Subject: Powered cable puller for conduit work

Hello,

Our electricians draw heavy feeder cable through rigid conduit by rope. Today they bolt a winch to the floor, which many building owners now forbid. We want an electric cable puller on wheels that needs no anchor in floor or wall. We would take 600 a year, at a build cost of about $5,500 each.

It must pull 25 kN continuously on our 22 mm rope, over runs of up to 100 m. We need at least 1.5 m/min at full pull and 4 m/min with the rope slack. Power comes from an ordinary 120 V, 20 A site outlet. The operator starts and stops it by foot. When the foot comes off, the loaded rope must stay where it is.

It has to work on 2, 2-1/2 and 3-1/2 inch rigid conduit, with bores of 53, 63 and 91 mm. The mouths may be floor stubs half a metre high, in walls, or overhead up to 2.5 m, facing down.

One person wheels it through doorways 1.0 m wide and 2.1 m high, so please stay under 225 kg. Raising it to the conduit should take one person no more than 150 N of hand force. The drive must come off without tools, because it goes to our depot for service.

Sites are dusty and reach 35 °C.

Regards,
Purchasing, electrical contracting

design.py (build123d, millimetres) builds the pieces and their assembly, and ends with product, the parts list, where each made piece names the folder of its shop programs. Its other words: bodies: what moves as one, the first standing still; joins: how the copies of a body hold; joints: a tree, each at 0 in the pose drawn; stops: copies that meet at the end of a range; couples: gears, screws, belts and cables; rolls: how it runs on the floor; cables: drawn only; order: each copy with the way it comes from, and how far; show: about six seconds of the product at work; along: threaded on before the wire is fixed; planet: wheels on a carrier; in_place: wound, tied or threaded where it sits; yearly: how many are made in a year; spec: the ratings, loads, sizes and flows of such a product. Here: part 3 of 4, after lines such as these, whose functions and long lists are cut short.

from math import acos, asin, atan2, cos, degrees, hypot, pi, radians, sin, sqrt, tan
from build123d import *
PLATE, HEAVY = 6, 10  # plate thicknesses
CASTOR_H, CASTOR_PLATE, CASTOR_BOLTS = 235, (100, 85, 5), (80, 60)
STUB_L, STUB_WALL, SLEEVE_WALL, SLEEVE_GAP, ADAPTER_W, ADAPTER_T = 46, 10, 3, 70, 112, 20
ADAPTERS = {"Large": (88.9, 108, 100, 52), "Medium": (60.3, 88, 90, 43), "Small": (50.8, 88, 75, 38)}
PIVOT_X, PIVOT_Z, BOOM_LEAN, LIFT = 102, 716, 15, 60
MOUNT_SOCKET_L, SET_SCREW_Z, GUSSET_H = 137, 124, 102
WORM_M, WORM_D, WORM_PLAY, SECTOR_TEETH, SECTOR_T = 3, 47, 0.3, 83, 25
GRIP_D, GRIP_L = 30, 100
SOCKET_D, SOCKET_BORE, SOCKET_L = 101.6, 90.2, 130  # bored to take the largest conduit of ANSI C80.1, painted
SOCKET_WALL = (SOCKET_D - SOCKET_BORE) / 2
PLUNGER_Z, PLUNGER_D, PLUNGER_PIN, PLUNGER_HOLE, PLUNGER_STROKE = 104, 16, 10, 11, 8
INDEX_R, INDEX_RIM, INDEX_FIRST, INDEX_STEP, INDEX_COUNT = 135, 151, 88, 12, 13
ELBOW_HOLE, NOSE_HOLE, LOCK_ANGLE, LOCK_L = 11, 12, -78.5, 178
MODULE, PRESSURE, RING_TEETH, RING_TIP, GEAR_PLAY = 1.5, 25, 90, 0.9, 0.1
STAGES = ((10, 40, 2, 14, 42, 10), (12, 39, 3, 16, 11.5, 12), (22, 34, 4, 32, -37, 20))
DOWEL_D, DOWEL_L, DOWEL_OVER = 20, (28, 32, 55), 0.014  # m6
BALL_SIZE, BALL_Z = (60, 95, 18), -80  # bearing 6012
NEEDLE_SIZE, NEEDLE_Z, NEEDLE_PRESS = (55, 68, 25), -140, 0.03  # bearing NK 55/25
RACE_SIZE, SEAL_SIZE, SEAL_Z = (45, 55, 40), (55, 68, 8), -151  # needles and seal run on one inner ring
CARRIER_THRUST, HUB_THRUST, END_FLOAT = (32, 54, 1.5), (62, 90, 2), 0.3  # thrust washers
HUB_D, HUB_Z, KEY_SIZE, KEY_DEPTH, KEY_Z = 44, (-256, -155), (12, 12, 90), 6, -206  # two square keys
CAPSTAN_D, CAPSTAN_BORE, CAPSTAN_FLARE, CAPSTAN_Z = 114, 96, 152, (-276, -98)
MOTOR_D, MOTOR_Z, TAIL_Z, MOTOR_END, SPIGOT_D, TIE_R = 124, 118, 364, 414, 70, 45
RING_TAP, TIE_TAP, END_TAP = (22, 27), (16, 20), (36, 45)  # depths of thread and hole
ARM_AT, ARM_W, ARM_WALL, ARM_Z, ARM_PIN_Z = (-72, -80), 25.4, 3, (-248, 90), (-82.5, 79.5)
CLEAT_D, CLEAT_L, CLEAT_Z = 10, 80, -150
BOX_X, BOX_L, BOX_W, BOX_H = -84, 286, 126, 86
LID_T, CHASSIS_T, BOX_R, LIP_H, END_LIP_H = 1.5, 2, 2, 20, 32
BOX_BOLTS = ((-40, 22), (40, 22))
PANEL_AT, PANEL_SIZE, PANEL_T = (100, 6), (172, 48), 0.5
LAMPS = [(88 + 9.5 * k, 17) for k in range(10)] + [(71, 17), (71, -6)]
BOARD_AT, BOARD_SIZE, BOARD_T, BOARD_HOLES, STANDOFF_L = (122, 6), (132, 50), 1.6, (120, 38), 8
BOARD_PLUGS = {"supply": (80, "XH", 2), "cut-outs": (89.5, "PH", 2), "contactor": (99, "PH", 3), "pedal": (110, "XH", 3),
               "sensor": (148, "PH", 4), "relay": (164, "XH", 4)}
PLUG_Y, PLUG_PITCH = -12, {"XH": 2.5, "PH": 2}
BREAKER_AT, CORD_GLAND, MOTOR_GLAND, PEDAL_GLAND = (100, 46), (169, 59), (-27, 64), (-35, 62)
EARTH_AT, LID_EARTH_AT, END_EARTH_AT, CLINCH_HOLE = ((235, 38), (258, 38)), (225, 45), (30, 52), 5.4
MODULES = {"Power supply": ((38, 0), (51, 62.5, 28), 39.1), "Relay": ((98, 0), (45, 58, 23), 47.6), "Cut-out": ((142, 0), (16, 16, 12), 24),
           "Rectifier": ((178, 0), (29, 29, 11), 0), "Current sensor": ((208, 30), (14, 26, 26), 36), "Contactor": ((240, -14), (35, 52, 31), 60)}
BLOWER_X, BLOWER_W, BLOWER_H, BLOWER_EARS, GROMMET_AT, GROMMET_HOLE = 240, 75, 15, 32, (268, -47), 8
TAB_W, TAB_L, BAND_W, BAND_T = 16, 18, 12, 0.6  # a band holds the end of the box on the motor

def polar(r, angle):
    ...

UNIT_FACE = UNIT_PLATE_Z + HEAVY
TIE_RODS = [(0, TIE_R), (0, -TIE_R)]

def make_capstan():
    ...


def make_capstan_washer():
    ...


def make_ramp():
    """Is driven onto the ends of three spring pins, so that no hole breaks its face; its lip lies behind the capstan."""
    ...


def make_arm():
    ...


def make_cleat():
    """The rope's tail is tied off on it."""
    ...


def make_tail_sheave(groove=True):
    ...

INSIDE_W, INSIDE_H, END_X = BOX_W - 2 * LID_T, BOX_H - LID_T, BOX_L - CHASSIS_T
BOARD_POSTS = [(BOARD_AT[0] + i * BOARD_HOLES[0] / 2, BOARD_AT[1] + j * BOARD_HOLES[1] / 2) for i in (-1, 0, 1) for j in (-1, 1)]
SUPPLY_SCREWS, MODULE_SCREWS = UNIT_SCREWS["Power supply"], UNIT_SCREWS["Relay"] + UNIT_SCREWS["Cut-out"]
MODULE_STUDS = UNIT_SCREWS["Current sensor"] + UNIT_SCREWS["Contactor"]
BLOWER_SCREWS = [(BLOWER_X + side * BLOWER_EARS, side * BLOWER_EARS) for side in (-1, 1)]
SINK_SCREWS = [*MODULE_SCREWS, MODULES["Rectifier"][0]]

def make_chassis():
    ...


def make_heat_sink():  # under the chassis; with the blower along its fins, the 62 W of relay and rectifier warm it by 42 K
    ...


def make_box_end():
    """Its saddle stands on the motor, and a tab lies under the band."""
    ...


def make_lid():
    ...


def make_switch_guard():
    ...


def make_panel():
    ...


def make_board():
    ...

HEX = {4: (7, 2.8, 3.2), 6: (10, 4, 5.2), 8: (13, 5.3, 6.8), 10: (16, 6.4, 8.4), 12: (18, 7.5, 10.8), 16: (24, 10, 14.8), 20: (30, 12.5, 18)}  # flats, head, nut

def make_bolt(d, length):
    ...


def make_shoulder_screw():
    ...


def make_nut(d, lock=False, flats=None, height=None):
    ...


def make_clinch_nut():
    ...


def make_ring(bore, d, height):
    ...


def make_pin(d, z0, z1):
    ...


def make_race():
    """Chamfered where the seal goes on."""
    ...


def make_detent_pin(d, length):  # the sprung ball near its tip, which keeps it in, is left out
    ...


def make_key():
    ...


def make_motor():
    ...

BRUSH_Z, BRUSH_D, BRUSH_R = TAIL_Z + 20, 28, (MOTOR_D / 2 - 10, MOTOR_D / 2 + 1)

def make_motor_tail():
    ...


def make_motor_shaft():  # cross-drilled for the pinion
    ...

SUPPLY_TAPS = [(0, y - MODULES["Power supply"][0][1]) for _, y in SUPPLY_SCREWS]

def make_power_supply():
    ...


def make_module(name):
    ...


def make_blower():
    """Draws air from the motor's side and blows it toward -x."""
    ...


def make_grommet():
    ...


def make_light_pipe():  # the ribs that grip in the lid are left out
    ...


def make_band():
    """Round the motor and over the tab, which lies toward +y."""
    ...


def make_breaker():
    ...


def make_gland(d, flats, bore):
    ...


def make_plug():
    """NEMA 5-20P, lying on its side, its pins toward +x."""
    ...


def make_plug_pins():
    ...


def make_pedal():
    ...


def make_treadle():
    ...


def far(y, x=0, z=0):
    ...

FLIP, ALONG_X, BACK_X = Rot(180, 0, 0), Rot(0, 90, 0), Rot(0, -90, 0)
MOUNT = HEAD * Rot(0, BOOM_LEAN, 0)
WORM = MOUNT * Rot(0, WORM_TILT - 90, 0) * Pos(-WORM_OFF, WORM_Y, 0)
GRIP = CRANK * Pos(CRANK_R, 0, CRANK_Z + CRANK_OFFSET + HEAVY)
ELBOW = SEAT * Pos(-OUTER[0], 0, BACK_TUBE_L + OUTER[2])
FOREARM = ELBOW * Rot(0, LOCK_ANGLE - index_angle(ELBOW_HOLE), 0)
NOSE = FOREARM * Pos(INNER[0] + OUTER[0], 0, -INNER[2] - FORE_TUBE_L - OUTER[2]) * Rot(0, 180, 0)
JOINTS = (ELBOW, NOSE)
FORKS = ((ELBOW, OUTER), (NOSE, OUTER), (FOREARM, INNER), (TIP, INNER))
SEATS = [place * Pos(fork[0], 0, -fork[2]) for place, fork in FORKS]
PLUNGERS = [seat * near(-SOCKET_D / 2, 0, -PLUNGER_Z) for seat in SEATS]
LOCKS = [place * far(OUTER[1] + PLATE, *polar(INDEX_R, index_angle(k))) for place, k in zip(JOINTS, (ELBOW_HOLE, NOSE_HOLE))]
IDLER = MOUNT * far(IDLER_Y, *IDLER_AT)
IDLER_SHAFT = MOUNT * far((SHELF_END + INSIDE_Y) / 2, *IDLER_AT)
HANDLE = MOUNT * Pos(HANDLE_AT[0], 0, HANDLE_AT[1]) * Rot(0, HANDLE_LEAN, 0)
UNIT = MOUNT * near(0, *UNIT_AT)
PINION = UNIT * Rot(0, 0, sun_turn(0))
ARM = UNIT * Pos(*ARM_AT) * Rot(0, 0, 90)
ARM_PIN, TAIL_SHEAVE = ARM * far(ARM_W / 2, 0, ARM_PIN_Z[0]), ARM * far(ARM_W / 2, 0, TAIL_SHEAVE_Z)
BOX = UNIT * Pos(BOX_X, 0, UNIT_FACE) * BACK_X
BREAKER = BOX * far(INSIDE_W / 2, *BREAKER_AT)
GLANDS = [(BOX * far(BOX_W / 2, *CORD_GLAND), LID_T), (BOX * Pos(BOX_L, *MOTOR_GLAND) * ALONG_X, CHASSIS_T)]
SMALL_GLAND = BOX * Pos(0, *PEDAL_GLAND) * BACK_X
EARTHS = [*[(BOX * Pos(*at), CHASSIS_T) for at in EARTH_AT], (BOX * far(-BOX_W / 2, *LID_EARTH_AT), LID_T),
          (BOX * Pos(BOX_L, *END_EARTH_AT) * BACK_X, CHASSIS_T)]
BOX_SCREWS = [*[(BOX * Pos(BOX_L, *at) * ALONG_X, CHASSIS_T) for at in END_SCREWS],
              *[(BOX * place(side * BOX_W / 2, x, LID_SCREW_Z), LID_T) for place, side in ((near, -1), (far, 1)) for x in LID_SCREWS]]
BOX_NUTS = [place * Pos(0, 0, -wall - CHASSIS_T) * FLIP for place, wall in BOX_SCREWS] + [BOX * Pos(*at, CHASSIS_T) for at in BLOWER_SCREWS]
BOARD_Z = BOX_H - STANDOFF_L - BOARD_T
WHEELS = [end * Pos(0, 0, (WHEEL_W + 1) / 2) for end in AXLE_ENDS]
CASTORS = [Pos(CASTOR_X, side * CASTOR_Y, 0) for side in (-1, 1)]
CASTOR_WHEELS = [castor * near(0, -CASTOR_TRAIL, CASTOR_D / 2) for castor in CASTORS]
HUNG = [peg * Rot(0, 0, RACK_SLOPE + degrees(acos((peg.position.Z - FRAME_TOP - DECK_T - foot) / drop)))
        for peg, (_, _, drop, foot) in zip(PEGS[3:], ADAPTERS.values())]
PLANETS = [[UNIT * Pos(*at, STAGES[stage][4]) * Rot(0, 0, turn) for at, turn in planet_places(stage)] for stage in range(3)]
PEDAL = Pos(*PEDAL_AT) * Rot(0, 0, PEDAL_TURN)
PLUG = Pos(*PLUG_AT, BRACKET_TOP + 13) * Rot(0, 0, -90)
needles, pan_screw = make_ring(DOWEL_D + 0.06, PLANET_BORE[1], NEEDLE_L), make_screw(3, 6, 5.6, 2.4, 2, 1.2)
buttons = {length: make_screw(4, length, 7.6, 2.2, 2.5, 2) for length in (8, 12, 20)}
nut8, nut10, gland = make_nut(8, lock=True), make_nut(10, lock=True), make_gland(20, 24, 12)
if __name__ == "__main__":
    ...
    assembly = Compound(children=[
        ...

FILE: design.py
        UNIT * Pos(0, 0, BALL_Z) * make_ring(BALL_SIZE[0], 77, BALL_SIZE[2]),  # Ball bearing inner-1
        UNIT * Pos(0, 0, BALL_Z) * make_ring(77.1, *BALL_SIZE[1:]),  # Ball bearing outer-1

        UNIT * Pos(0, 0, HUB_Z[1]) * make_race(),  # Needle bearing inner-1
        UNIT * Pos(0, 0, NEEDLE_Z) * make_ring(NEEDLE_SIZE[0] + 0.1, *NEEDLE_SIZE[1:]),  # Needle bearing outer-1
        UNIT * Pos(0, 0, SEAL_Z) * make_ring(*SEAL_SIZE),  # Seal-1
        UNIT * Pos(0, 0, HUB_Z[1]) * make_ring(*HUB_THRUST),  # Hub washer-1

        *[UNIT * Rot(0, 0, turn) * Pos(HUB_D / 2 - KEY_DEPTH, 0, KEY_Z) * ALONG_X * make_key() for turn in (0, 180)],  # Key
        UNIT * make_capstan(),  # Capstan-1
        UNIT * Pos(0, 0, HUB_Z[0] - PLATE) * make_capstan_washer(),  # Capstan washer-1
        UNIT * Pos(0, 0, HUB_Z[0] - PLATE) * FLIP * make_bolt(20, 40),  # Capstan bolt-1
        UNIT * Pos(0, 0, -UNIT_FACE) * FLIP * make_ramp(),  # Ramp-1
        UNIT * make_motor(),  # Motor-1
        UNIT * make_motor_tail(),  # Motor tail-1
        PINION * make_motor_shaft(),  # Motor shaft-1
        *[UNIT * Pos(0, 0, BRUSH_Z) * place * make_pin(BRUSH_D, *BRUSH_R) for place in (ALONG_X, BACK_X)],  # Brush cap
        *[UNIT * Pos(*at, MOTOR_END) * make_pin(6, 0, -310) for at in TIE_RODS],  # Tie rod
        *[UNIT * Pos(*at, MOTOR_END - 8) * make_nut(6, lock=True) for at in TIE_RODS],  # Tie nut
        ARM * make_arm(),  # Arm-1
        ARM * far(-ARM_W / 2, 0, CLEAT_Z) * make_cleat(),  # Cleat-1
        ARM_PIN * make_detent_pin(6, 32),  # Arm pin-1
        TAIL_SHEAVE * Pos(0, 0, 0.5) * make_tail_sheave(),  # Tail sheave-1
        TAIL_SHEAVE * Pos(0, 0, ARM_WALL - ARM_W) * make_shoulder_screw(),  # Shoulder screw-1
        TAIL_SHEAVE * Pos(0, 0, -ARM_W) * FLIP * nut10,  # Sheave nut-1

        BOX * make_chassis(),  # Chassis-1
        BOX * make_lid(),  # Lid-1
        BOX * Plane.YZ.offset(END_X).location * make_box_end(),  # Box end-1
        BOX * Pos(0, 0, BOX_H) * make_panel(),  # Panel-1
        *[BOX * Pos(*at, BOX_H + PANEL_T) * make_light_pipe() for at in LAMPS],  # Light pipe
        BOX * Plane.YZ.offset(END_X - TAB_L + 1).location * Pos(0, BOX_X) * make_band(),  # Band-1
        BOX * Pos(0, 0, BOARD_Z) * make_board(),  # Board-1
        *[BOX * Pos(*at, BOX_H) * FLIP * make_ring(3, 4.2, STANDOFF_L) for at in BOARD_POSTS],  # Standoff
        *[BOX * Pos(*at, BOARD_Z) * FLIP * pan_screw for at in BOARD_POSTS],  # Board screw
        *[BOX * Pos(CHASSIS_T, *at) * ALONG_X * make_bolt(6, 12) for at in BOX_BOLTS],  # Box bolt
        *[place * buttons[8] for place, _ in BOX_SCREWS],  # Box screw
        *[place * make_clinch_nut() for place in BOX_NUTS],  # Box nut
        BOX * make_heat_sink(),  # Heat sink-1
        BOX * make_blower(),  # Blower-1
        *[BOX * Pos(*at, -BLOWER_H) * FLIP * buttons[20] for at in BLOWER_SCREWS],  # Blower screw
        BOX * Pos(*GROMMET_AT) * make_grommet(),  # Grommet-1
        *[BOX * Pos(*at) * make_pin(4, 0, 12) for at in MODULE_STUDS],  # Module stud
        *[BOX * Pos(*at, CHASSIS_T + 3) * make_nut(4, lock=True) for at in MODULE_STUDS],  # Module nut
        *[BOX * Pos(*at, CHASSIS_T + 3) * buttons[12] for at in MODULE_SCREWS],  # Module screw
        BOX * Pos(*SINK_SCREWS[-1], CHASSIS_T + MODULES["Rectifier"][1][2]) * buttons[20],  # Rectifier screw-1
        *[place * make_pin(4, 0, 12) for place, _ in EARTHS],  # Earth stud
        *[place * Pos(0, 0, wall) * make_nut(4, lock=True) for place, wall in EARTHS],  # Earth nut
        BOX * Pos(*MODULES["Power supply"][0], CHASSIS_T) * make_power_supply(),  # Power supply-1
        *[BOX * Pos(*at) * FLIP * pan_screw for at in SUPPLY_SCREWS],  # Supply screw
        BOX * Pos(*MODULES["Relay"][0], CHASSIS_T) * make_module("Relay"),  # Relay-1
        BOX * Pos(*MODULES["Rectifier"][0], CHASSIS_T) * make_module("Rectifier"),  # Rectifier-1
        BOX * Pos(*MODULES["Current sensor"][0], CHASSIS_T) * make_module("Current sensor"),  # Current sensor-1
        BOX * Pos(*MODULES["Cut-out"][0], CHASSIS_T) * make_module("Cut-out"),  # Cut-out-1
        BOX * Pos(*MODULES["Contactor"][0], CHASSIS_T) * make_module("Contactor"),  # Contactor-1
        BREAKER * make_breaker(),  # Breaker-1
        BREAKER * Pos(0, 0, LID_T) * make_switch_guard(),  # Switch guard-1
        BREAKER * Pos(0, 0, LID_T + CHASSIS_T) * make_nut(12, flats=15, height=3),  # Breaker nut-1
        *[place * gland for place, _ in GLANDS],  # Gland
        *[place * Pos(0, 0, -wall) * FLIP * make_nut(20, flats=24, height=5) for place, wall in GLANDS],  # Gland nut
        SMALL_GLAND * make_gland(16, 19, 10),  # Small gland-1
        SMALL_GLAND * Pos(0, 0, -CHASSIS_T) * FLIP * make_nut(16, flats=20, height=5),  # Small gland nut-1
        PLUG * make_plug(),  # Plug-1
        PLUG * make_plug_pins(),  # Plug pins-1
        PEDAL * make_pedal(),  # Pedal-1
        PEDAL * make_treadle(),  # Treadle-1
    ])


# The product

def each(name, last, first=1):
    return [f"{name}-{k}" for k in range(first, last + 1)]


def point(place, *xyz):
    return [round(v, 3) for v in (place * Pos(*xyz)).position]


def way(place, *xyz):
    return [round(v, 6) for v in (place * Pos(*xyz)).position - place.position]


def put(names, come_from, travel=60):
    return {"put": [names] if isinstance(names, str) else names, "from": come_from, "travel": travel}


def threaded(names, *moves):
    """What comes in round a corner; the moves lead from its place outward."""
    return {"put": [names] if isinstance(names, str) else names, "path": list(moves)}


def fitted(name, come_from, travel, *steps):
    """Builds a group aside, then fits it."""
    return [{"group": name, "steps": list(steps)}, put("@" + name, come_from, travel)]


def first(name):
    return {"put": [name]}


def joined(kind, one, *others):
    return [[one, other, kind] for other in others]


def made(material, finish, *names, **more):
    return {name: {"folder": name.lower().replace(" ", "_"), "material": material, "finish": finish, **more} for name in names}


def bought(name, finish="zinc steel", material="steel", **more):
    return {"bought": name, "finish": finish, "material": material, **more}


def thread(d, pitch, start, end, male=False):
    return {"male": male, "d": d, "pitch": pitch, "from": list(start), "to": list(end)}


def hinge(name, on, moves, place, axis, **more):
    return {"name": name, "type": "hinge", "on": on, "moves": moves, "at": point(place, 0, 0, 0), "axis": axis, **more}


def slide(name, on, moves, place, axis, stroke, **more):
    return {**hinge(name, on, moves, place, axis, range=[0, stroke], **more), "type": "slide"}


def cable(d, finish, *stations):
    """A cable through stations of (body, point)."""
    points = [Vector(*at) for _, at in stations]
    heads = [(points[min(k + 1, len(points) - 1)] - points[max(k - 1, 0)]).normalized() for k in range(len(points))]
    return {"d": d, "finish": finish, "through": [[body, list(at), [round(v, 3) for v in head]] for (body, at), head in zip(stations, heads)]}


def on(body, place, *points):
    return [(body, point(place, *at)) for at in points]


def wire(d, colour, *points):
    return cable(d, colour + " plastic", *on("boom", BOX, *points))


def terminal(name, dx, dy):
    (x, y), size, _ = MODULES[name]
    return x + dx, y + dy, CHASSIS_T + size[2]


def lead(d, colour, start, end, height=48):
    """A wire that leaves one terminal and reaches another by way of the middle of the box."""
    return wire(d, colour, start, (*start[:2], height), (*end[:2], height), end)


def pad(name, pin):
    x, series, pins = BOARD_PLUGS[name]
    return x + PLUG_PITCH[series] * ((pins + 1) / 2 - pin), PLUG_Y, BOARD_Z


def pull(copy, *legs, **more):
    """The load of the rope's legs on a piece."""
    total = sum((Vector(*leg) for leg in legs), Vector())
    return {"on": copy, "newtons": round(PULL * total.length), "way": [round(v, 4) for v in total.normalized()], **more}


UP, DOWN, NEAR, FAR, AHEAD, BEHIND = [0, 0, 1], [0, 0, -1], [0, -1, 0], [0, 1, 0], [1, 0, 0], [-1, 0, 0]
GREEN, S235, S355, GEAR_STEEL, CR_MO = "#1fa562 paint", "mild steel S235", "structural steel S355", "case-hardening steel 16MnCr5", "alloy steel 42CrMo4"
ORIGIN, BOOM_UP, BOOM_BACK, TO_CRANK = Pos(), way(MOUNT, 0, 0, 1), way(MOUNT, -1, 0, 0), way(WORM, 0, 0, 1)
BOX_UP, BOX_SIDE = way(BOX, 0, 0, 1), way(BOX, 0, 1, 0)
STAGE_RATIOS = [stage[0] / (stage[0] + RING_TEETH) for stage in STAGES]  # 433 : 1 in all
SUNS, SUN_JOINTS = ("Pinion-1", "Second sun-1", "Third sun-1"), ("motor", "first carrier", "second carrier", "capstan")
STAGE_PLANETS = (each("First planet", 2), each("Second planet", 3), each("Third planet", 4))
STAGE_DOWELS = (each("First dowel", 2), each("Second dowel", 3), each("Third dowel", 4))
STAGE_PLATES = ("First carrier plate-1", "Second carrier plate-1", "Third carrier plate-1")
STAGE_CARRIERS = ("First carrier-1", "Second carrier-1", "Output shaft-1")
PLANET_BEARINGS = dict(zip(sum(STAGE_PLANETS, []), [[name] for name in each("Clutch outer", 2) + each("Planet bearing", 3)]
                           + [each("Planet bearing", k + 1, k) for k in range(4, 12, 2)]))
INNER_RINGS = {f"Clutch outer-{k}": [f"Clutch inner-{k}"] for k in (1, 2)}
ADAPTER_PIECES = [(f"Adapter stub-{k}", f"{size} adapter plate-1", f"{size} sleeve-1") for k, size in enumerate(ADAPTERS, 1)]
MOTOR = "fan-cooled permanent-magnet DC motor 110 V 1100 W at 1850 rpm, 5.7 Nm at 27 A, 5000 rpm free, with thermal switch"
CASTOR = "swivel castor 200 x 50 with side brake"  # its brake pedal is one with the fork
PLUNGER = "weld-on spring plunger 10 x 8 with pull ring"
PULL, ROPE_D = 28900, 22.2  # the continuous rating, in newtons
CAPSTAN_TORQUE = PULL * (CAPSTAN_D + ROPE_D) / 2
MODULE_NAMES = [name + "-1" for name in MODULES]
FORK_BODIES = ("elbow fork", "nose fork", "forearm", "nose")
LOCK_OUT, ARM_PIN_OUT, ARM_SLIDE = LOCK_L + 5, 120, -UNIT_FACE - CLEAT_Z - CLEAT_D / 2
UNFOLDED, STRETCHED = ({"elbow lock": LOCK_OUT, "elbow": holes * INDEX_STEP} for holes in (4, 9))


def fork_pieces(k):
    """Plates, bridge, socket and webs of the outer forks (0, 1) and the inner ones (2, 3)."""
    kind, n = ("Outer", "Inner")[k // 2], k % 2
    return each(kind + " plate", 2 * n + 2, 2 * n + 1), f"{kind} bridge-{n + 1}", f"Socket-{k + 1}", each(kind + " web", 4 * n + 4, 4 * n + 1)


def fork_body(k):
    plates, bridge, socket, webs = fork_pieces(k)
    return [*plates, bridge, socket, *webs, f"Plunger-{k + 1}"]


def fork_welds(k):
    plates, bridge, socket, webs = fork_pieces(k)
    return [*joined("weld", bridge, socket, *plates), *joined("weld", socket, f"Plunger-{k + 1}", *webs),
            *[[web, plates[n // 2], "weld"] for n, web in enumerate(webs)]]


def fork_steps(k):
    plates, bridge, socket, webs = fork_pieces(k)
    place = FORKS[k][0]
    return [first(bridge), put(socket, way(place, 0, 0, -1)), put(webs[:2], NEAR), put(webs[2:], FAR), put(plates[0], NEAR), put(plates[1], FAR),
            put([f"Plunger-{k + 1}", f"Plunger pin-{k + 1}"], NEAR)]


def into_socket(name, k):
    """A tube goes in while the ring is pulled."""
    return {**put(name, way(FORKS[k][0], 0, 0, -1), 140), "aside": {f"Plunger pin-{k + 1}": [0, -PLUNGER_STROKE, 0]}}


def joint_steps(n, name):
    """Both forks, the sheave and their pins."""
    place, inner, k = JOINTS[n], FORKS[n + 2][0], 2 * n + 4
    return [*fork_steps(n), *fitted(name + " inner fork", way(place, 1, 0, 0), 260, *fork_steps(n + 2)),
            *fitted(name + " sheave", way(place, -0.6, 0, 0.8), 280, first(f"Sheave-{n + 1}"), put(f"Bush-{k}", NEAR), put(f"Bush-{k + 1}", FAR)),
            put(f"Sheave shaft-{n + 1}", NEAR, 200), put(each("Roll pin", k, k - 1), way(place, 1, 0, 0)), put(f"Lock pin-{n + 1}", FAR, LOCK_OUT)]


def stage_steps(stage):
    steps = [first(STAGE_CARRIERS[stage]), put(STAGE_DOWELS[stage], NEAR)]
    for planet in STAGE_PLANETS[stage]:
        steps += fitted(planet + " with bearings", NEAR, 60, first(planet), *[put([name, *INNER_RINGS.get(name, [])], NEAR) for name in PLANET_BEARINGS[planet]])
    return steps + [put(STAGE_PLATES[stage], NEAR), put(SUNS[stage + 1], FAR) if stage < 2 else put("Centre pin-1", NEAR, 100)]


CORD_END, MOTOR_LEAD_END, PEDAL_END = (CORD_GLAND[0], 48, CORD_GLAND[1]), (270, *MOTOR_GLAND), (14, *PEDAL_GLAND)
BREAKER_POSTS = [(BREAKER_AT[0] + dx, INSIDE_W / 2 - 40, BREAKER_AT[1]) for dx in (14, -14)]
(EARTH, BOND), LID_EARTH, END_EARTH = [(*at, 9) for at in EARTH_AT], (LID_EARTH_AT[0], 9 - BOX_W / 2, LID_EARTH_AT[1]), (BOX_L - 9, *END_EARTH_AT)
COIL = [(-222 + x, 15 + y, 10 - k / 3) for k in range(17) for x, y in [polar(max(70 + k / 2, 108 - 7 * k), 225 + 60 * k)]]

product = {
    "name": "Capstan cable puller on a boom carriage",
    "yearly": 600,
    "pieces": {
        **made(S235, GREEN, "Rail", "Rear tube", "Front tube", "Deck", "Upper rack", "Lower rack", "Peg", "Cleat", "Large sleeve",
               "Medium sleeve", "Small sleeve", "Mount web", "Handle hub", "Handle bar", "Handle grip", "Guard rim", "Worm cover"),
        **made(S355, GREEN, "Upright", "Brace", "Axle", "Axle plate", "Stub axle", "Castor bracket", "Head plate", "Gear plate", "Guard",
               "Large adapter plate", "Medium adapter plate", "Small adapter plate", "Mount side", "Pivot boss", "Shelf", "Idler ear", "Gusset",
               "Gusset cover", "Outer plate", "Inner plate", "Outer bridge", "Inner bridge", "Socket", "Outer web", "Inner web",
               "Motor plate", "Capstan plate", "Arm", "Adapter stub"),
        **made(S235, "#302e2e paint", "Back tube", "Fore tube"),
        **made(S355, "zinc steel", "Capstan washer", "Crank", "Handle sleeve"),
        **made(S235, "blackened steel", "Worm block"),
        # 42CrMo4 comes quenched and tempered to 900 MPa.
        **made(CR_MO, "chrome", "Capstan"),
        **made(CR_MO, "zinc steel", "Pivot shaft", "Idler shaft", "Sheave shaft", "Unit pin", "Ring gear"),
        **made(CR_MO, "steel", "Worm", "Output shaft", "First carrier", "Second carrier", "First carrier plate", "Second carrier plate", "Third carrier plate"),
        **made(GEAR_STEEL, "steel", "Pinion", "Second sun", "Third sun", "First planet", "Second planet", "Third planet"),
        **made("phosphor bronze", "bronze", "Centre pin", "Sector"),
        **made("cast iron", "#302e2e paint", "Ramp"),
        **made("aluminium A356", "aluminium", "Sheave"),
        **made("aluminium 6061-T6", "aluminium", "Idler", "Bearing housing"),
        **made("aluminium 6063-T6", "aluminium", "Heat sink"),
        **made("acetal (POM)", "black plastic", "Tail sheave"),
        **made("steel DC01", GREEN, "Chassis", "Lid", "Box end", "Switch guard"),
        **made("PC", "black plastic", "Panel"),
        **made("FR4", "green plastic", "Board"),
        **made("aluminium 6061-T6", "aluminium", "Motor mount", threads=[thread(6, 1, (*at, MOTOR_Z), (*at, MOTOR_Z - TIE_TAP[0])) for at in TIE_RODS]),
        **made(S355, GREEN, "Mount socket", threads=[thread(10, 1.5, (0, -SOCKET_D / 2, SET_SCREW_Z), (0, SOCKET_WALL - SOCKET_D / 2, SET_SCREW_Z))]),
        "Wheel": bought("solid rubber wheel 305 x 66, bore 19", "#a9adb2 plastic", "PP", grams=900),
        "Tyre": bought("solid rubber wheel 305 x 66, bore 19", "#454343 rubber", "rubber", grams=2600),
        "Castor plate": bought(CASTOR, grams=500),
        "Castor fork": bought(CASTOR, grams=900),
        "Castor wheel": bought(CASTOR, "#a9adb2 plastic", "PP", grams=400),
        "Castor tyre": bought(CASTOR, "#454343 rubber", "rubber", grams=650),
        "Rack spacer": bought("spacer sleeve 8.4 x 12 x 25"),
        "Circlip": bought("retaining ring DIN 471 19 x 1.2", "blackened steel", "spring steel"),
        "Hitch clip": bought("hitch pin clip 3.5 for a 19 pin", material="spring steel", flexible=True),
        "Roll pin": bought("spring pin ISO 8752 6 x 40", "blackened steel", "spring steel"),
        "Case pin": bought("spring pin ISO 8752 6 x 40", "blackened steel", "spring steel"),
        "Ramp pin": bought("spring pin ISO 8752 6 x 60", "blackened steel", "spring steel"),
        "Pinion pin": bought("spring pin ISO 8752 4 x 26", "blackened steel", "spring steel"),
        "Bush": bought("self-lubricating graphite-plugged flanged bush ISO 4379 F 25 x 32 x 40", "bronze", "phosphor bronze"),
        "Short bush": bought("self-lubricating graphite-plugged flanged bush ISO 4379 F 25 x 32 x 20", "bronze", "phosphor bronze"),
        "Worm bush": bought("flanged bronze bush 16 x 20 x 20", "bronze", "sintered bronze"),
        "Thrust bearing seat": bought("thrust ball bearing 51103, 17 x 30 x 9", "steel"),
        "Thrust bearing race": bought("thrust ball bearing 51103, 17 x 30 x 9", "steel"),
        "Grip": bought("revolving handle 30 x 100 with M10 stud", "#454343 plastic", "PA6"),
        "Grip spindle": bought("revolving handle 30 x 100 with M10 stud", threads=[thread(10, 1.5, (0, 0, 0), (0, 0, -HEAVY), True)]),
        "Plunger": bought(PLUNGER, GREEN),
        "Plunger pin": bought(PLUNGER),
        "Set screw nut": bought("plain hexagon weld nut M10", GREEN, threads=[thread(10, 1.5, (0, 0, 0), (0, 0, HEX[10][2]))]),
        "Lock pin": bought("ball detent pin 19 x 178 with pull ring", "steel"),
        "Arm pin": bought("ball detent pin 6 x 32 with pull ring"),
        "Shoulder screw": bought("shoulder screw ISO 7379 12 x 60", "blackened steel", threads=[thread(10, 1.5, (0, 0, -2), (0, 0, -16), True)]),
        # The clutches let the capstan's back side run away from the boom, and lock the other way. Either holds it alone: the rated pull puts 20 Nm on it.
        "Clutch inner": bought("one-way ball bearing CSK20, 20 x 47 x 14, 50 Nm", "steel"),
        "Clutch outer": bought("one-way ball bearing CSK20, 20 x 47 x 14, 50 Nm", "steel"),
        "Planet bearing": bought("drawn cup needle bearing HK2016, 20 x 26 x 16", "steel"),

        **{name: bought(f"hardened dowel m6 {DOWEL_D} x {length}", "steel") for name, length in zip(("First dowel", "Second dowel", "Third dowel"), DOWEL_L)},
        "Ball bearing inner": bought("ball bearing 6012, 60 x 95 x 18", "steel"),
        "Ball bearing outer": bought("ball bearing 6012, 60 x 95 x 18", "steel"),

        "Needle bearing inner": bought("needle bearing NK 55/25 with inner ring IR 45 x 55 x 40", "steel"),
        "Needle bearing outer": bought("needle bearing NK 55/25 with inner ring IR 45 x 55 x 40", "steel"),
        "Seal": bought("radial lip seal 55 x 68 x 8", "black rubber", "rubber NBR"),
        "Carrier washer": bought("PTFE-faced thrust washer 32 x 54 x 1.5", "bronze", "phosphor bronze"),
        "Hub washer": bought("PTFE-faced thrust washer 62 x 90 x 2", "bronze", "phosphor bronze"),
        "Key": bought("square key 12 x 12 x 90 with round ends", "steel"),
        "Motor": bought(MOTOR, GREEN, grams=12500),
        "Motor tail": bought(MOTOR, "aluminium", "aluminium", grams=900,
                             threads=[thread(BRUSH_D, 1.5, *[(side * r, 0, BRUSH_Z) for r in BRUSH_R]) for side in (-1, 1)]),
        "Motor shaft": bought(MOTOR, "steel"),
        "Brush cap": bought("screw cap M28 x 1.5 for a carbon brush", "black plastic", "bakelite",
                            threads=[thread(BRUSH_D, 1.5, *[(0, 0, r) for r in BRUSH_R], True)]),
        "Power supply": bought("enclosed power supply 120 V to 5 V 15 W with input fuse", "aluminium", "aluminium", grams=130,
                               threads=[thread(3, 0.5, (*at, 0), (*at, 6)) for at in SUPPLY_TAPS]),
        "Relay": bought("phase-angle solid-state relay 120 V 40 A with varistor, 0 to 5 V control", "black plastic", "PBT-GF30 V0", grams=90),
        "Rectifier": bought("bridge rectifier 600 V 50 A", "black plastic", "bakelite", grams=20),
        "Current sensor": bought("Hall current sensor 100 A, 5 V, output 0.5 to 4.5 V", "black plastic", "PBT-GF30 V0", grams=25),
        "Contactor": bought("two-pole power relay 120 V 30 A, normally open, coil 5 V 1.7 W", "black plastic", "PBT-GF30 V0", grams=85),
        "Cut-out": bought("bimetal thermal cut-out 90 C, normally closed", "black plastic", "bakelite", grams=8),
        "Blower": bought("blower fan 75 x 75 x 15, 5 V 1.8 W", "black plastic", "PBT-GF30 V0", grams=45),
        "Grommet": bought("rubber grommet 4 x 8 for 2 mm sheet", "black rubber", "rubber"),
        "Light pipe": bought("sealed press-in light pipe 3 x 7", "clear", "PC"),
        "Band": bought("worm-drive hose clamp 110 to 130 x 12", "steel", "stainless steel 304", flexible=True),
        "Breaker": bought("toggle switch and circuit breaker 120 V 20 A", "black plastic", "bakelite", grams=60,
                          threads=[thread(12, 0.75, (0, 0, 0), (0, 0, 10), True)]),
        "Breaker nut": bought("panel nut M12 x 0.75", threads=[thread(12, 0.75, (0, 0, 0), (0, 0, 3))]),
        "Gland": bought("cable gland M20 x 1.5 for 6 to 12 mm", "black plastic", "PA6", threads=[thread(20, 1.5, (0, 0, 0), (0, 0, -8), True)]),
        **{name: bought(f"gland lock nut M{d} x 1.5", "black plastic", "PA6", threads=[thread(d, 1.5, (0, 0, 0), (0, 0, 5))])
           for name, d in (("Gland nut", 20), ("Small gland nut", 16))},
        "Plug": bought("mains plug NEMA 5-20P 125 V 20 A", "black rubber", "PVC", grams=60),
        "Plug pins": bought("mains plug NEMA 5-20P 125 V 20 A", "brass", "brass"),
        "Pedal": bought("momentary changeover foot switch 5 V", "black paint", grams=150),  # wired in for good, without a plug
        "Treadle": bought("momentary changeover foot switch 5 V", "#3a3a3a paint", grams=100),
        **{name: {"bought": size} for name, size in {
            "Wheel washer": "ISO7089 M20", "Castor bolt": "ISO4017 M10x25", "Castor nut": "ISO7040 M10", "Rack nut": "ISO7040 M8",
            "Handle nut": "ISO7040 M12", "Sector bolt": "ISO4017 M10x25", "Worm bolt": "ISO4017 M8x90", "Worm nut": "ISO7040 M8",
            "Crank nut": "ISO7040 M10", "Capstan bolt": "ISO4017 M20x40", "Tie rod": "ROD M6x310",
            "Tie nut": "ISO7040 M6", "Stop screw": "ISO4762 M16x35", "Stop nut": "ISO7040 M16", "Crank washer": "ISO7089 M10",
            "Sheave nut": "ISO7040 M10", "Standoff": "STANDOFF M3x8", "Board screw": "ISO7045 M3x6", "Supply screw": "ISO7045 M3x6",
            "Box bolt": "ISO4017 M6x12", "Box nut": "CLINCH M4", "Module screw": "ISO7380 M4x12", "Rectifier screw": "ISO7380 M4x20",
            "Earth stud": "STUD M4x12", "Earth nut": "ISO10511 M4", "Module stud": "STUD M4x12", "Module nut": "ISO10511 M4",
            "Blower screw": "ISO7380 M4x20", "Housing screw": "ISO10642 M8x45"}.items()},
        **{name: {"bought": size, "finish": finish} for name, size, finish in (
            ("Rack bolt", "ISO4017 M8x45", "#d8bd6e paint"),
            ("Set screw", "ISO4026 M10x25", "blackened steel"),  # has a nylon patch and stands in the tube's hole
            ("Handle screw", "ISO4762 M12x150", "blackened steel"), ("Pivot washer", "ISO7089 M10", "blackened steel"),
            ("Pivot screw", "ISO7380 M10x20", "blackened steel"), ("Mount screw", "ISO10642 M8x35", "blackened steel"),
            ("Small gland", "GLAND M16", "black plastic"), ("Box screw", "ISO7380 M4x8", "zinc steel"))},
    },
    "bodies": {
        "frame": [],
        **{f"wheel {k}": [f"Wheel-{k}", f"Tyre-{k}"] for k in (1, 2)},
        **{f"castor {k}": [f"Castor fork-{k}"] for k in (1, 2)},
        **{f"castor wheel {k}": [f"Castor wheel-{k}", f"Castor tyre-{k}"] for k in (1, 2)},
        "boom": [*[name + "-1" for name in (
            "Mount web", "Pivot boss", "Stop screw", "Stop nut", "Shelf", "Idler ear", "Mount socket", "Gusset cover", "Set screw", "Set screw nut", "Pivot shaft",
            "Idler shaft", "Handle sleeve", "Handle screw", "Handle nut", "Guard", "Guard rim", "Worm cover", "Pivot washer", "Pivot screw", "Back tube",
            "Motor plate", "Capstan plate", "Motor mount", "Ring gear", "Bearing housing", "Ball bearing outer", "Needle bearing outer", "Seal", "Ramp",
            "Motor", "Motor tail", "Chassis", "Lid", "Box end", "Panel", "Board", "Heat sink", "Rectifier screw", "Small gland", "Small gland nut",
            "Breaker", "Switch guard", "Breaker nut", "Blower", "Grommet", "Band", "Carrier washer", "Thrust bearing seat", *MODULES)],
            *[copy for name, count in (("Mount side", 2), ("Gusset", 2), ("Worm block", 2), ("Worm bush", 2), ("Worm bolt", 4), ("Worm nut", 4),
                                       ("Roll pin", 2), ("Unit pin", 2), ("Case pin", 3), ("Ramp pin", 3), ("Mount screw", 6), ("Housing screw", 6), ("Brush cap", 2),
                                       ("Tie rod", 2), ("Tie nut", 2), ("Standoff", 6), ("Board screw", 6), ("Box bolt", 2), ("Box screw", 7),
                                       ("Box nut", 9), ("Module screw", 4), ("Supply screw", 2), ("Gland", 2), ("Gland nut", 2), ("Earth stud", 4),
                                       ("Earth nut", 4), ("Module stud", 4), ("Module nut", 4), ("Blower screw", 2), ("Light pipe", 12))
              for copy in each(name, count)],
            *each("Roll pin", 8, 7), *each("Hitch clip", 5, 4)],
        "crank": ["Worm-1", "Thrust bearing race-1", "Crank-1", "Crank washer-1", "Crank nut-1", "Grip spindle-1"],
        "grip": ["Grip-1"],
        "treadle": ["Treadle-1"],
        "handle": ["Handle hub-1", "Handle bar-1", "Handle grip-1"],
        "idler": ["Idler-1", "Bush-2", "Bush-3"],
        "elbow fork": [*fork_body(0), "Sheave shaft-1", *each("Roll pin", 4, 3)],
        "elbow sheave": ["Sheave-1", "Bush-4", "Bush-5"],
        "elbow lock": ["Lock pin-1"],
        "forearm": fork_body(2),
        "fore tube": ["Fore tube-1"],
        "nose fork": [*fork_body(1), "Sheave shaft-2", *each("Roll pin", 6, 5)],
        "nose sheave": ["Sheave-2", "Bush-6", "Bush-7"],
        "nose lock": ["Lock pin-2"],
        "nose": fork_body(3),
        **{f"plunger {k}": [f"Plunger pin-{k}"] for k in range(1, 5)},
        "motor": ["Motor shaft-1", "Pinion-1", "Pinion pin-1"],
        "first carrier": [STAGE_CARRIERS[0], STAGE_PLATES[0], *STAGE_DOWELS[0], SUNS[1], *each("Clutch inner", 2)],
        "second carrier": [STAGE_CARRIERS[1], STAGE_PLATES[1], *STAGE_DOWELS[1], SUNS[2]],
        "capstan": ["Output shaft-1", STAGE_PLATES[2], *STAGE_DOWELS[2], "Centre pin-1", "Ball bearing inner-1", "Needle bearing inner-1",
                    *each("Key", 2), "Hub washer-1", "Capstan-1", "Capstan washer-1", "Capstan bolt-1"],
        **{planet.lower(): [planet, *bearings] for planet, bearings in PLANET_BEARINGS.items()},
        "arm": ["Arm-1", "Cleat-1", "Roll pin-9", "Shoulder screw-1", "Sheave nut-1"],
        "arm pin": ["Arm pin-1"],
        "tail sheave": ["Tail sheave-1"],
        **{f"adapter {k}": list(pieces) for k, pieces in enumerate(ADAPTER_PIECES, 1)},
    },
    # Welds are MIG fillets; those of the stub axles are dressed flush, and an adapter's stub is welded inside, so that its plate seats on the socket.
    # The gearbox is packed with EP grease for life, and the motor's sealed bearing closes it. Screws without a lock nut get thread locker,
    # dowels and bearings retaining compound, the ring gear's faces sealant, and both faces of the chassis thermal grease over the heat sink
    "joins": [
        *joined("weld", "Rear tube-1", *each("Rail", 4), *each("Upright", 2), *each("Castor bracket", 2)),
        *joined("weld", "Front tube-1", *each("Rail", 4), *each("Brace", 2), *each("Axle plate", 3)),
        *joined("weld", "Axle-1", *each("Axle plate", 3), *each("Stub axle", 2)),
        *joined("weld", "Deck-1", *each("Rail", 4)),
        *joined("weld", "Upright-1", "Rail-2", "Gear plate-1"), *joined("weld", "Brace-1", "Rail-2", "Gear plate-1"),
        *joined("weld", "Upright-2", "Rail-3", "Head plate-1"), *joined("weld", "Brace-2", "Rail-3", "Head plate-1"),
        *joined("weld", "Upper rack-1", *each("Peg", 2)), *joined("weld", "Lower rack-1", *each("Peg", 6, 3)),
        *[join for stub, plate, sleeve in ADAPTER_PIECES for join in joined("weld", plate, stub, sleeve)],
        *[[clip, pin, "clamp"] for clip, pin in zip(each("Hitch clip", 5), each("Peg", 6, 4) + each("Unit pin", 2))],
        *[[f"Circlip-{k}", f"Stub axle-{k}", "snap"] for k in (1, 2)],
        *[join for side in each("Mount side", 2) for join in joined("weld", side, "Mount web-1", "Pivot boss-1", "Shelf-1")],
        *joined("weld", "Shelf-1", "Idler ear-1", "Mount socket-1", *each("Gusset", 2)), ["Set screw nut-1", "Mount socket-1", "weld"],
        *[join for gusset in each("Gusset", 2) for join in joined("weld", gusset, "Mount socket-1", "Gusset cover-1")],
        *joined("weld", "Handle bar-1", "Handle hub-1", "Handle grip-1"), ["Guard-1", "Guard rim-1", "weld"], ["Arm-1", "Cleat-1", "weld"],
        *[join for k in range(4) for join in fork_welds(k)],
        *[[bush, seat, "press"] for bush, seat in zip(each("Bush", 7), ["Sector-1"] + 2 * ["Idler-1"] + 2 * ["Sheave-1"] + 2 * ["Sheave-2"])],
        ["Bush-1", "Gear plate-1", "press"], ["Short bush-1", "Head plate-1", "press"],
        *[[f"Worm bush-{k}", f"Worm block-{k}", "press"] for k in (1, 2)], ["Thrust bearing race-1", "Worm-1", "press"],
        *[[pin, shaft, "press"] for pin, shaft in zip(each("Roll pin", 9), [
            *2 * ["Idler shaft-1"], *2 * ["Sheave shaft-1"], *2 * ["Sheave shaft-2"], *each("Unit pin", 2), "Arm-1"])],
        *[join for pin in each("Ramp pin", 3) for join in joined("press", pin, "Ring gear-1", "Bearing housing-1", "Capstan plate-1", "Ramp-1")],
        *[join for pin in each("Case pin", 3) for join in joined("press", pin, "Ring gear-1", "Motor mount-1", "Motor plate-1")],
        *joined("press", "Pinion pin-1", "Pinion-1", "Motor shaft-1"),
        *[join for k in range(3) for piece in (STAGE_CARRIERS[k], STAGE_PLATES[k]) for join in joined("press", piece, *STAGE_DOWELS[k])],
        *[join for planet, bearings in PLANET_BEARINGS.items() for join in joined("press", planet, *bearings)],
        *[[f"Clutch inner-{k}", f"First dowel-{k}", "press"] for k in (1, 2)],
        *joined("press", "Output shaft-1", "Centre pin-1", "Ball bearing inner-1", "Needle bearing inner-1", "Capstan-1"),
        *joined("press", "Bearing housing-1", "Ball bearing outer-1", "Needle bearing outer-1", "Seal-1"),
        ["Carrier washer-1", "Motor mount-1", "glue"], ["Hub washer-1", "Capstan-1", "glue"],
        *joined("press", "Lid-1", *each("Standoff", 6), *each("Light pipe", 12), "Earth stud-3"), ["Earth stud-4", "Box end-1", "press"],
        *joined("press", "Chassis-1", *each("Earth stud", 2), *each("Module stud", 4), *each("Box nut", 9)), ["Grommet-1", "Chassis-1", "snap"],
        *joined("clamp", "Band-1", "Motor-1", "Box end-1"), ["Panel-1", "Lid-1", "glue"], ["Plug-1", "Castor bracket-1", "rests"],
    ],
    "joints": [
        *[hinge(f"wheel {k}", "frame", f"wheel {k}", place, FAR) for k, place in enumerate(WHEELS, 1)],
        *[hinge(f"swivel {k}", "frame", f"castor {k}", place * Pos(0, 0, CASTOR_H - 20), UP) for k, place in enumerate(CASTORS, 1)],
        *[hinge(f"castor wheel {k}", f"castor {k}", f"castor wheel {k}", place, FAR) for k, place in enumerate(CASTOR_WHEELS, 1)],
        hinge("lift", "frame", "boom", MOUNT, FAR, range=[0, LIFT], holds_by=["Worm-1", "Sector-1"], after=STRETCHED),
        hinge("crank", "boom", "crank", WORM, TO_CRANK, range=[0, LIFT * SECTOR_TEETH], after=STRETCHED),
        hinge("grip", "crank", "grip", GRIP * Pos(0, 0, GRIP_L / 2), TO_CRANK),
        # The treadle and the plungers are not held where they are put: springs inside them return them
        hinge("treadle", "frame", "treadle", PEDAL * Pos(38, 0, 14), way(PEDAL, 0, -1, 0), range=[0, 4], holds_by=["Treadle-1", "Pedal-1"]),
        *[slide(f"plunger {k}", body, f"plunger {k}", place, NEAR, PLUNGER_STROKE, holds_by=[f"Plunger pin-{k}", f"Plunger-{k}"])
          for k, (body, place) in enumerate(zip(FORK_BODIES, PLUNGERS), 1)],
        hinge("handle", "boom", "handle", HANDLE, FAR, range=[0, 173], holds_by="hand"),
        hinge("idler", "boom", "idler", IDLER, FAR),
        # With its ring pulled, each fork turns on its tube and latches every 45 degrees; turned over, the joint bends the other way: for that the boom is cranked down.
        # Elbow and nose swing freely over their range, but lock only at their 13 index holes
        hinge("elbow turn", "boom", "elbow fork", SEATS[0] * Pos(0, 0, -SOCKET_L / 2), BOOM_UP, holds_by=["Plunger pin-1", "Back tube-1"],
              after={**STRETCHED, "plunger 1": PLUNGER_STROKE}),
        hinge("elbow sheave", "elbow fork", "elbow sheave", ELBOW, FAR),
        slide("elbow lock", "elbow fork", "elbow lock", LOCKS[0], FAR, LOCK_OUT, comes_out=True),
        hinge("elbow", "elbow fork", "forearm", ELBOW, NEAR, range=[0, 262], holds_by=["Lock pin-1", "Inner plate-1"], after={"elbow lock": LOCK_OUT}),
        hinge("tube turn", "forearm", "fore tube", SEATS[2] * Pos(0, 0, -SOCKET_L / 2), way(FOREARM, 0, 0, 1), holds_by=["Plunger pin-3", "Fore tube-1"],
              after={**UNFOLDED, "plunger 3": PLUNGER_STROKE}),
        hinge("nose turn", "fore tube", "nose fork", SEATS[1] * Pos(0, 0, -SOCKET_L / 2), way(FOREARM, 0, 0, 1), holds_by=["Plunger pin-2", "Fore tube-1"],
              after={**UNFOLDED, "plunger 2": PLUNGER_STROKE}),
        hinge("nose sheave", "nose fork", "nose sheave", NOSE, FAR),
        slide("nose lock", "nose fork", "nose lock", LOCKS[1], FAR, LOCK_OUT, comes_out=True),
        hinge("nose", "nose fork", "nose", NOSE, NEAR, range=[0, 274], holds_by=["Lock pin-2", "Inner plate-3"], after={**UNFOLDED, "nose lock": LOCK_OUT}),
        *[hinge(name, "boom", name, UNIT * Pos(0, 0, z), NEAR) for name, z in zip(SUN_JOINTS, (MOTOR_Z + 20, 20, -15, BALL_Z))],
        *[hinge(planet.lower(), SUN_JOINTS[k + 1], planet.lower(), place * Pos(0, 0, 8), NEAR)
          for k in range(3) for planet, place in zip(STAGE_PLANETS[k], PLANETS[k])],
        slide("arm", "boom", "arm", ARM, NEAR, ARM_SLIDE, holds_by=["Arm pin-1", "Capstan plate-1"], after={"arm pin": ARM_PIN_OUT}),
        slide("arm pin", "arm", "arm pin", ARM_PIN, BOOM_BACK, ARM_PIN_OUT, comes_out=True),
        hinge("tail sheave", "arm", "tail sheave", TAIL_SHEAVE * Pos(0, 0, 20), BOOM_BACK),
        *[hinge(f"adapter {k}", "frame", f"adapter {k}", place * Pos(0, 0, STUB_L + 8), FAR, slack=True) for k, place in enumerate(HUNG, 1)],
    ],
    "stops": [{"joint": "lift", "at": at, "between": ["Stop screw-1", "Head plate-1"]} for at in (0, LIFT)],
    "couples": [
        {"follows": "lift", "drive": "crank", "ratio": 1 / SECTOR_TEETH, "between": ["Sector-1", "Worm-1"]},
        *[{"follows": SUN_JOINTS[k + 1], "drive": SUN_JOINTS[k], "ratio": STAGE_RATIOS[k], "between": [STAGE_PLANETS[k][0], SUNS[k]], "planet": True} for k in range(3)],
        *[{"follows": planet.lower(), "drive": SUN_JOINTS[k], "ratio": (STAGE_RATIOS[k] - 1) * STAGES[k][0] / STAGES[k][1],
           "between": [planet, SUNS[k]], "planet": True} for k in range(3) for planet in STAGE_PLANETS[k]],
    ],
    "rolls": {"along": AHEAD, "wheels": [*[[f"wheel {k}", f"Tyre-{k}"] for k in (1, 2)], *[[f"castor wheel {k}", f"Castor tyre-{k}"] for k in (1, 2)]]},
    "cables": [
        # The cord (3 x 12 AWG) hangs over the motor; the motor's lead and the pedal's cable leave by the ends of the box.
        # Plug and pedal lie loose at their cables' ends, and are not fast to the frame
        cable(11, "black rubber", *on("boom", BOX, CORD_END, (CORD_GLAND[0], 92, CORD_GLAND[1]), (215, 118, 20), (285, 85, -95), (300, 10, -158),
                                      (270, -72, -110), (200, -84, -20), (130, -92, -22)),
              *on("frame", ORIGIN, (-112, -150, 305), (-92, -110, 268), (-74, -190, 252)), *on("frame", PLUG, (-12, 0, 0))),
        cable(11, "black rubber", *on("boom", BOX, MOTOR_LEAD_END, (316, *MOTOR_GLAND), (352, -48, 30), (345, -78, -40), (318, -80, -78), (315, -63, -84))),
        cable(6, "black rubber", *on("boom", BOX, PEDAL_END, (-28, *PEDAL_GLAND), (-45, -70, 58)),
              *on("frame", ORIGIN, (-203, -40, 300), (-208, -22, 220), (-243, -10, 125), (-295, 10, 40), *COIL, (-325, 25, 4)), *on("frame", PEDAL, (75, 0, 8), (42, 0, 8))),
        # Live: cord, breaker, contactor, relay, rectifier, sensor, motor, and back by the contactor's other pole and the neutral.
        wire(3, "black", CORD_END, (140, 14, 52), (BREAKER_POSTS[0][0], 10, BREAKER_AT[1]), BREAKER_POSTS[0]),
        wire(3, "black", BREAKER_POSTS[1], (BREAKER_POSTS[1][0], 8, 42), (228, -2, 44), terminal("Contactor", -10, 12)),
        lead(3, "black", terminal("Contactor", -10, 0), terminal("Relay", 14, 14), 40),
        lead(3, "black", terminal("Relay", 14, -14), terminal("Rectifier", -8, -8), 36),
        lead(3, "white", CORD_END, terminal("Contactor", 10, 12), 52),
        lead(3, "white", terminal("Contactor", 10, 0), terminal("Rectifier", 8, 8)),
        wire(3, "red", terminal("Rectifier", 8, -8), (188, -6, 34), (200, 26, 36), terminal("Current sensor", 0, 0), (222, 26, 46), MOTOR_LEAD_END),
        lead(3, "black", terminal("Rectifier", -8, 8), MOTOR_LEAD_END, 54),
        # The cord's earth has a stud to itself; the rest is bonded from a second one. Lugs and toothed washers are left out
        lead(3, "green", CORD_END, EARTH, 44), lead(3, "green", BOND, MOTOR_LEAD_END, 30), lead(3, "green", BOND, LID_EARTH, 34),
        lead(3, "green", BOND, END_EARTH, 40), lead(2, "green", BOND, terminal("Power supply", 20, 2), 33),
        wire(2, "black", BREAKER_POSTS[1], (BREAKER_POSTS[1][0], 6, 46), (62, 16, 42), terminal("Power supply", 20, 22)),
        lead(2, "white", terminal("Contactor", 10, 12), terminal("Power supply", 20, 12), 58),
        # The contactor's coil is fed through the cut-out, the motor's thermal switch and the pedal, whatever the controller does.
        # The controller fires the relay only when the pedal's other contact has opened, so a crushed cable starts nothing.
        lead(1.5, "orange", pad("cut-outs", 1), terminal("Cut-out", -5, 0), 60), lead(1.5, "orange", terminal("Cut-out", 5, 0), MOTOR_LEAD_END, 62),
        lead(1.5, "orange", MOTOR_LEAD_END, pad("cut-outs", 2), 56),
        *[lead(1.5, colour, start, pad(plug, pin), 60) for pin, colour in ((1, "red"), (2, "blue")) for plug, start in (
            ("supply", terminal("Power supply", 20, -10 * pin)), ("contactor", terminal("Contactor", 20 * pin - 30, -16)),
            ("relay", terminal("Relay", -14, 28 * pin - 42)))],
        *[lead(1.5, colour, start, pad(plug, pin), 60) for pin, colour in ((1, "red"), (2, "yellow"), (3, "blue")) for plug, start in (
            ("pedal", PEDAL_END), ("sensor", terminal("Current sensor", 4 * pin - 8, -9)))],
        *[wire(1.5, colour, (GROMMET_AT[0] + dx, -BLOWER_W / 2, -9), *[(GROMMET_AT[0] + dx, GROMMET_AT[1], z) for z in (-6, 8, 40)],
               (70, y, 44), terminal("Power supply", 20, y)) for colour, dx, y in (("red", -0.8, -10), ("blue", 0.8, -20))],
    ],
    "order": [
        first("Rear tube-1"), put(each("Rail", 4), AHEAD), put("Front tube-1", AHEAD), put(each("Castor bracket", 2), BEHIND),

        put(each("Axle plate", 3), AHEAD), put("Axle-1", NEAR, 560), put("Stub axle-1", NEAR, 70), put("Stub axle-2", FAR, 70),
        put("Deck-1", UP), put(each("Upright", 2), UP), put(each("Brace", 2), UP), put("Gear plate-1", NEAR), put("Head plate-1", NEAR, 40),

        *[step for k, side in ((1, NEAR), (2, FAR)) for step in (
            put([f"Wheel-{k}", f"Tyre-{k}"], side, 90), put(f"Wheel washer-{k}", side), put(f"Circlip-{k}", side),
            *fitted(f"castor {k}", DOWN, 60, {"put": [f"Castor {part}-{k}" for part in ("plate", "fork", "wheel", "tyre")]},
                    *[threaded(f"Castor bolt-{n}", [0, 0, -25.2], [0, 60 * (-1) ** n, 0]) for n in range(4 * k - 3, 4 * k + 1)]))],
        put(each("Castor nut", 8), UP),
        *fitted("upper rack", NEAR, 60, first("Upper rack-1"), put(each("Peg", 2), NEAR)),
        *fitted("lower rack", NEAR, 60, first("Lower rack-1"), put(each("Peg", 6, 3), NEAR)),
        put(each("Rack bolt", 4), NEAR), put(each("Rack spacer", 4), FAR, 45), put(each("Rack nut", 4), FAR, 30),
        put("Sector-1", FAR, 30), put("Bush-1", FAR, 45), put(each("Sector bolt", 4), NEAR), put("Short bush-1", NEAR, 25),
        *fitted("mount", BOOM_BACK, 300,
                first("Mount side-1"), put("Mount web-1", FAR), put("Mount side-2", FAR), put("Pivot boss-1", NEAR, 160), put("Shelf-1", BOOM_UP),
                put("Idler ear-1", FAR), put("Mount socket-1", BOOM_UP), put(each("Gusset", 2), BOOM_UP, 110), put("Gusset cover-1", NEAR, 170),
                put("Set screw nut-1", NEAR)),
        put("Stop screw-1", FAR, 80), threaded("Stop nut-1", [0, -25, 0], way(MOUNT, 60, 0, 120)),
        put("Pivot shaft-1", NEAR, 240),
        *fitted("idler", BOOM_BACK, 120, first("Idler-1"), put("Bush-2", NEAR), put("Bush-3", FAR)),
        put("Idler shaft-1", FAR, 140), put(each("Roll pin", 2), way(IDLER_SHAFT, 0, 1, 0), 40),
        *fitted("worm", way(WORM, -1, 0, 0), 80, first("Worm-1"), put(["Thrust bearing race-1", "Thrust bearing seat-1"], way(WORM, 0, 0, -1), 40),
                *fitted("upper block", TO_CRANK, 90, first("Worm block-1"), put("Worm bush-1", way(WORM, 0, 0, -1))),
                *fitted("lower block", way(WORM, 0, 0, -1), 40, first("Worm block-2"), put("Worm bush-2", way(WORM, 0, 0, -1)))),
        *fitted("guard", NEAR, 60, first("Guard-1"), put("Guard rim-1", FAR)),
        put("Worm cover-1", NEAR), put(each("Worm bolt", 4), NEAR, 100),
        threaded(each("Worm nut", 2), [0, 25, 0], way(MOUNT, -80, 0, 0)), threaded(each("Worm nut", 4, 3), [0, 25, 0], way(MOUNT, 0, 0, -130)),
        put("Pivot washer-1", NEAR), put("Pivot screw-1", NEAR), put("Crank-1", TO_CRANK), put("Crank washer-1", TO_CRANK), put("Crank nut-1", TO_CRANK),
        put(["Grip spindle-1", "Grip-1"], TO_CRANK),
        *fitted("power unit", way(MOUNT, -0.5, 0, -0.3), 260,
                first("Bearing housing-1"), put(["Needle bearing outer-1", "Needle bearing inner-1"], NEAR, 120),
                put(["Ball bearing outer-1", "Ball bearing inner-1"], NEAR),
                *fitted("third stage", NEAR, 200, *stage_steps(2)), put("Seal-1", FAR, 120), put("Ring gear-1", NEAR, 120),
                put("Capstan plate-1", FAR, 170), put(each("Ramp pin", 3), FAR, 70), put(each("Housing screw", 6), FAR), put("Ramp-1", FAR, 190),
                *fitted("second stage", NEAR, 110, *stage_steps(1)), *fitted("first stage", NEAR, 60, *stage_steps(0)),
                *fitted("motor mount", NEAR, 60, first("Motor mount-1"), put("Carrier washer-1", FAR)),
                put("Motor plate-1", NEAR), put(each("Case pin", 3), NEAR), put(each("Mount screw", 6), NEAR),
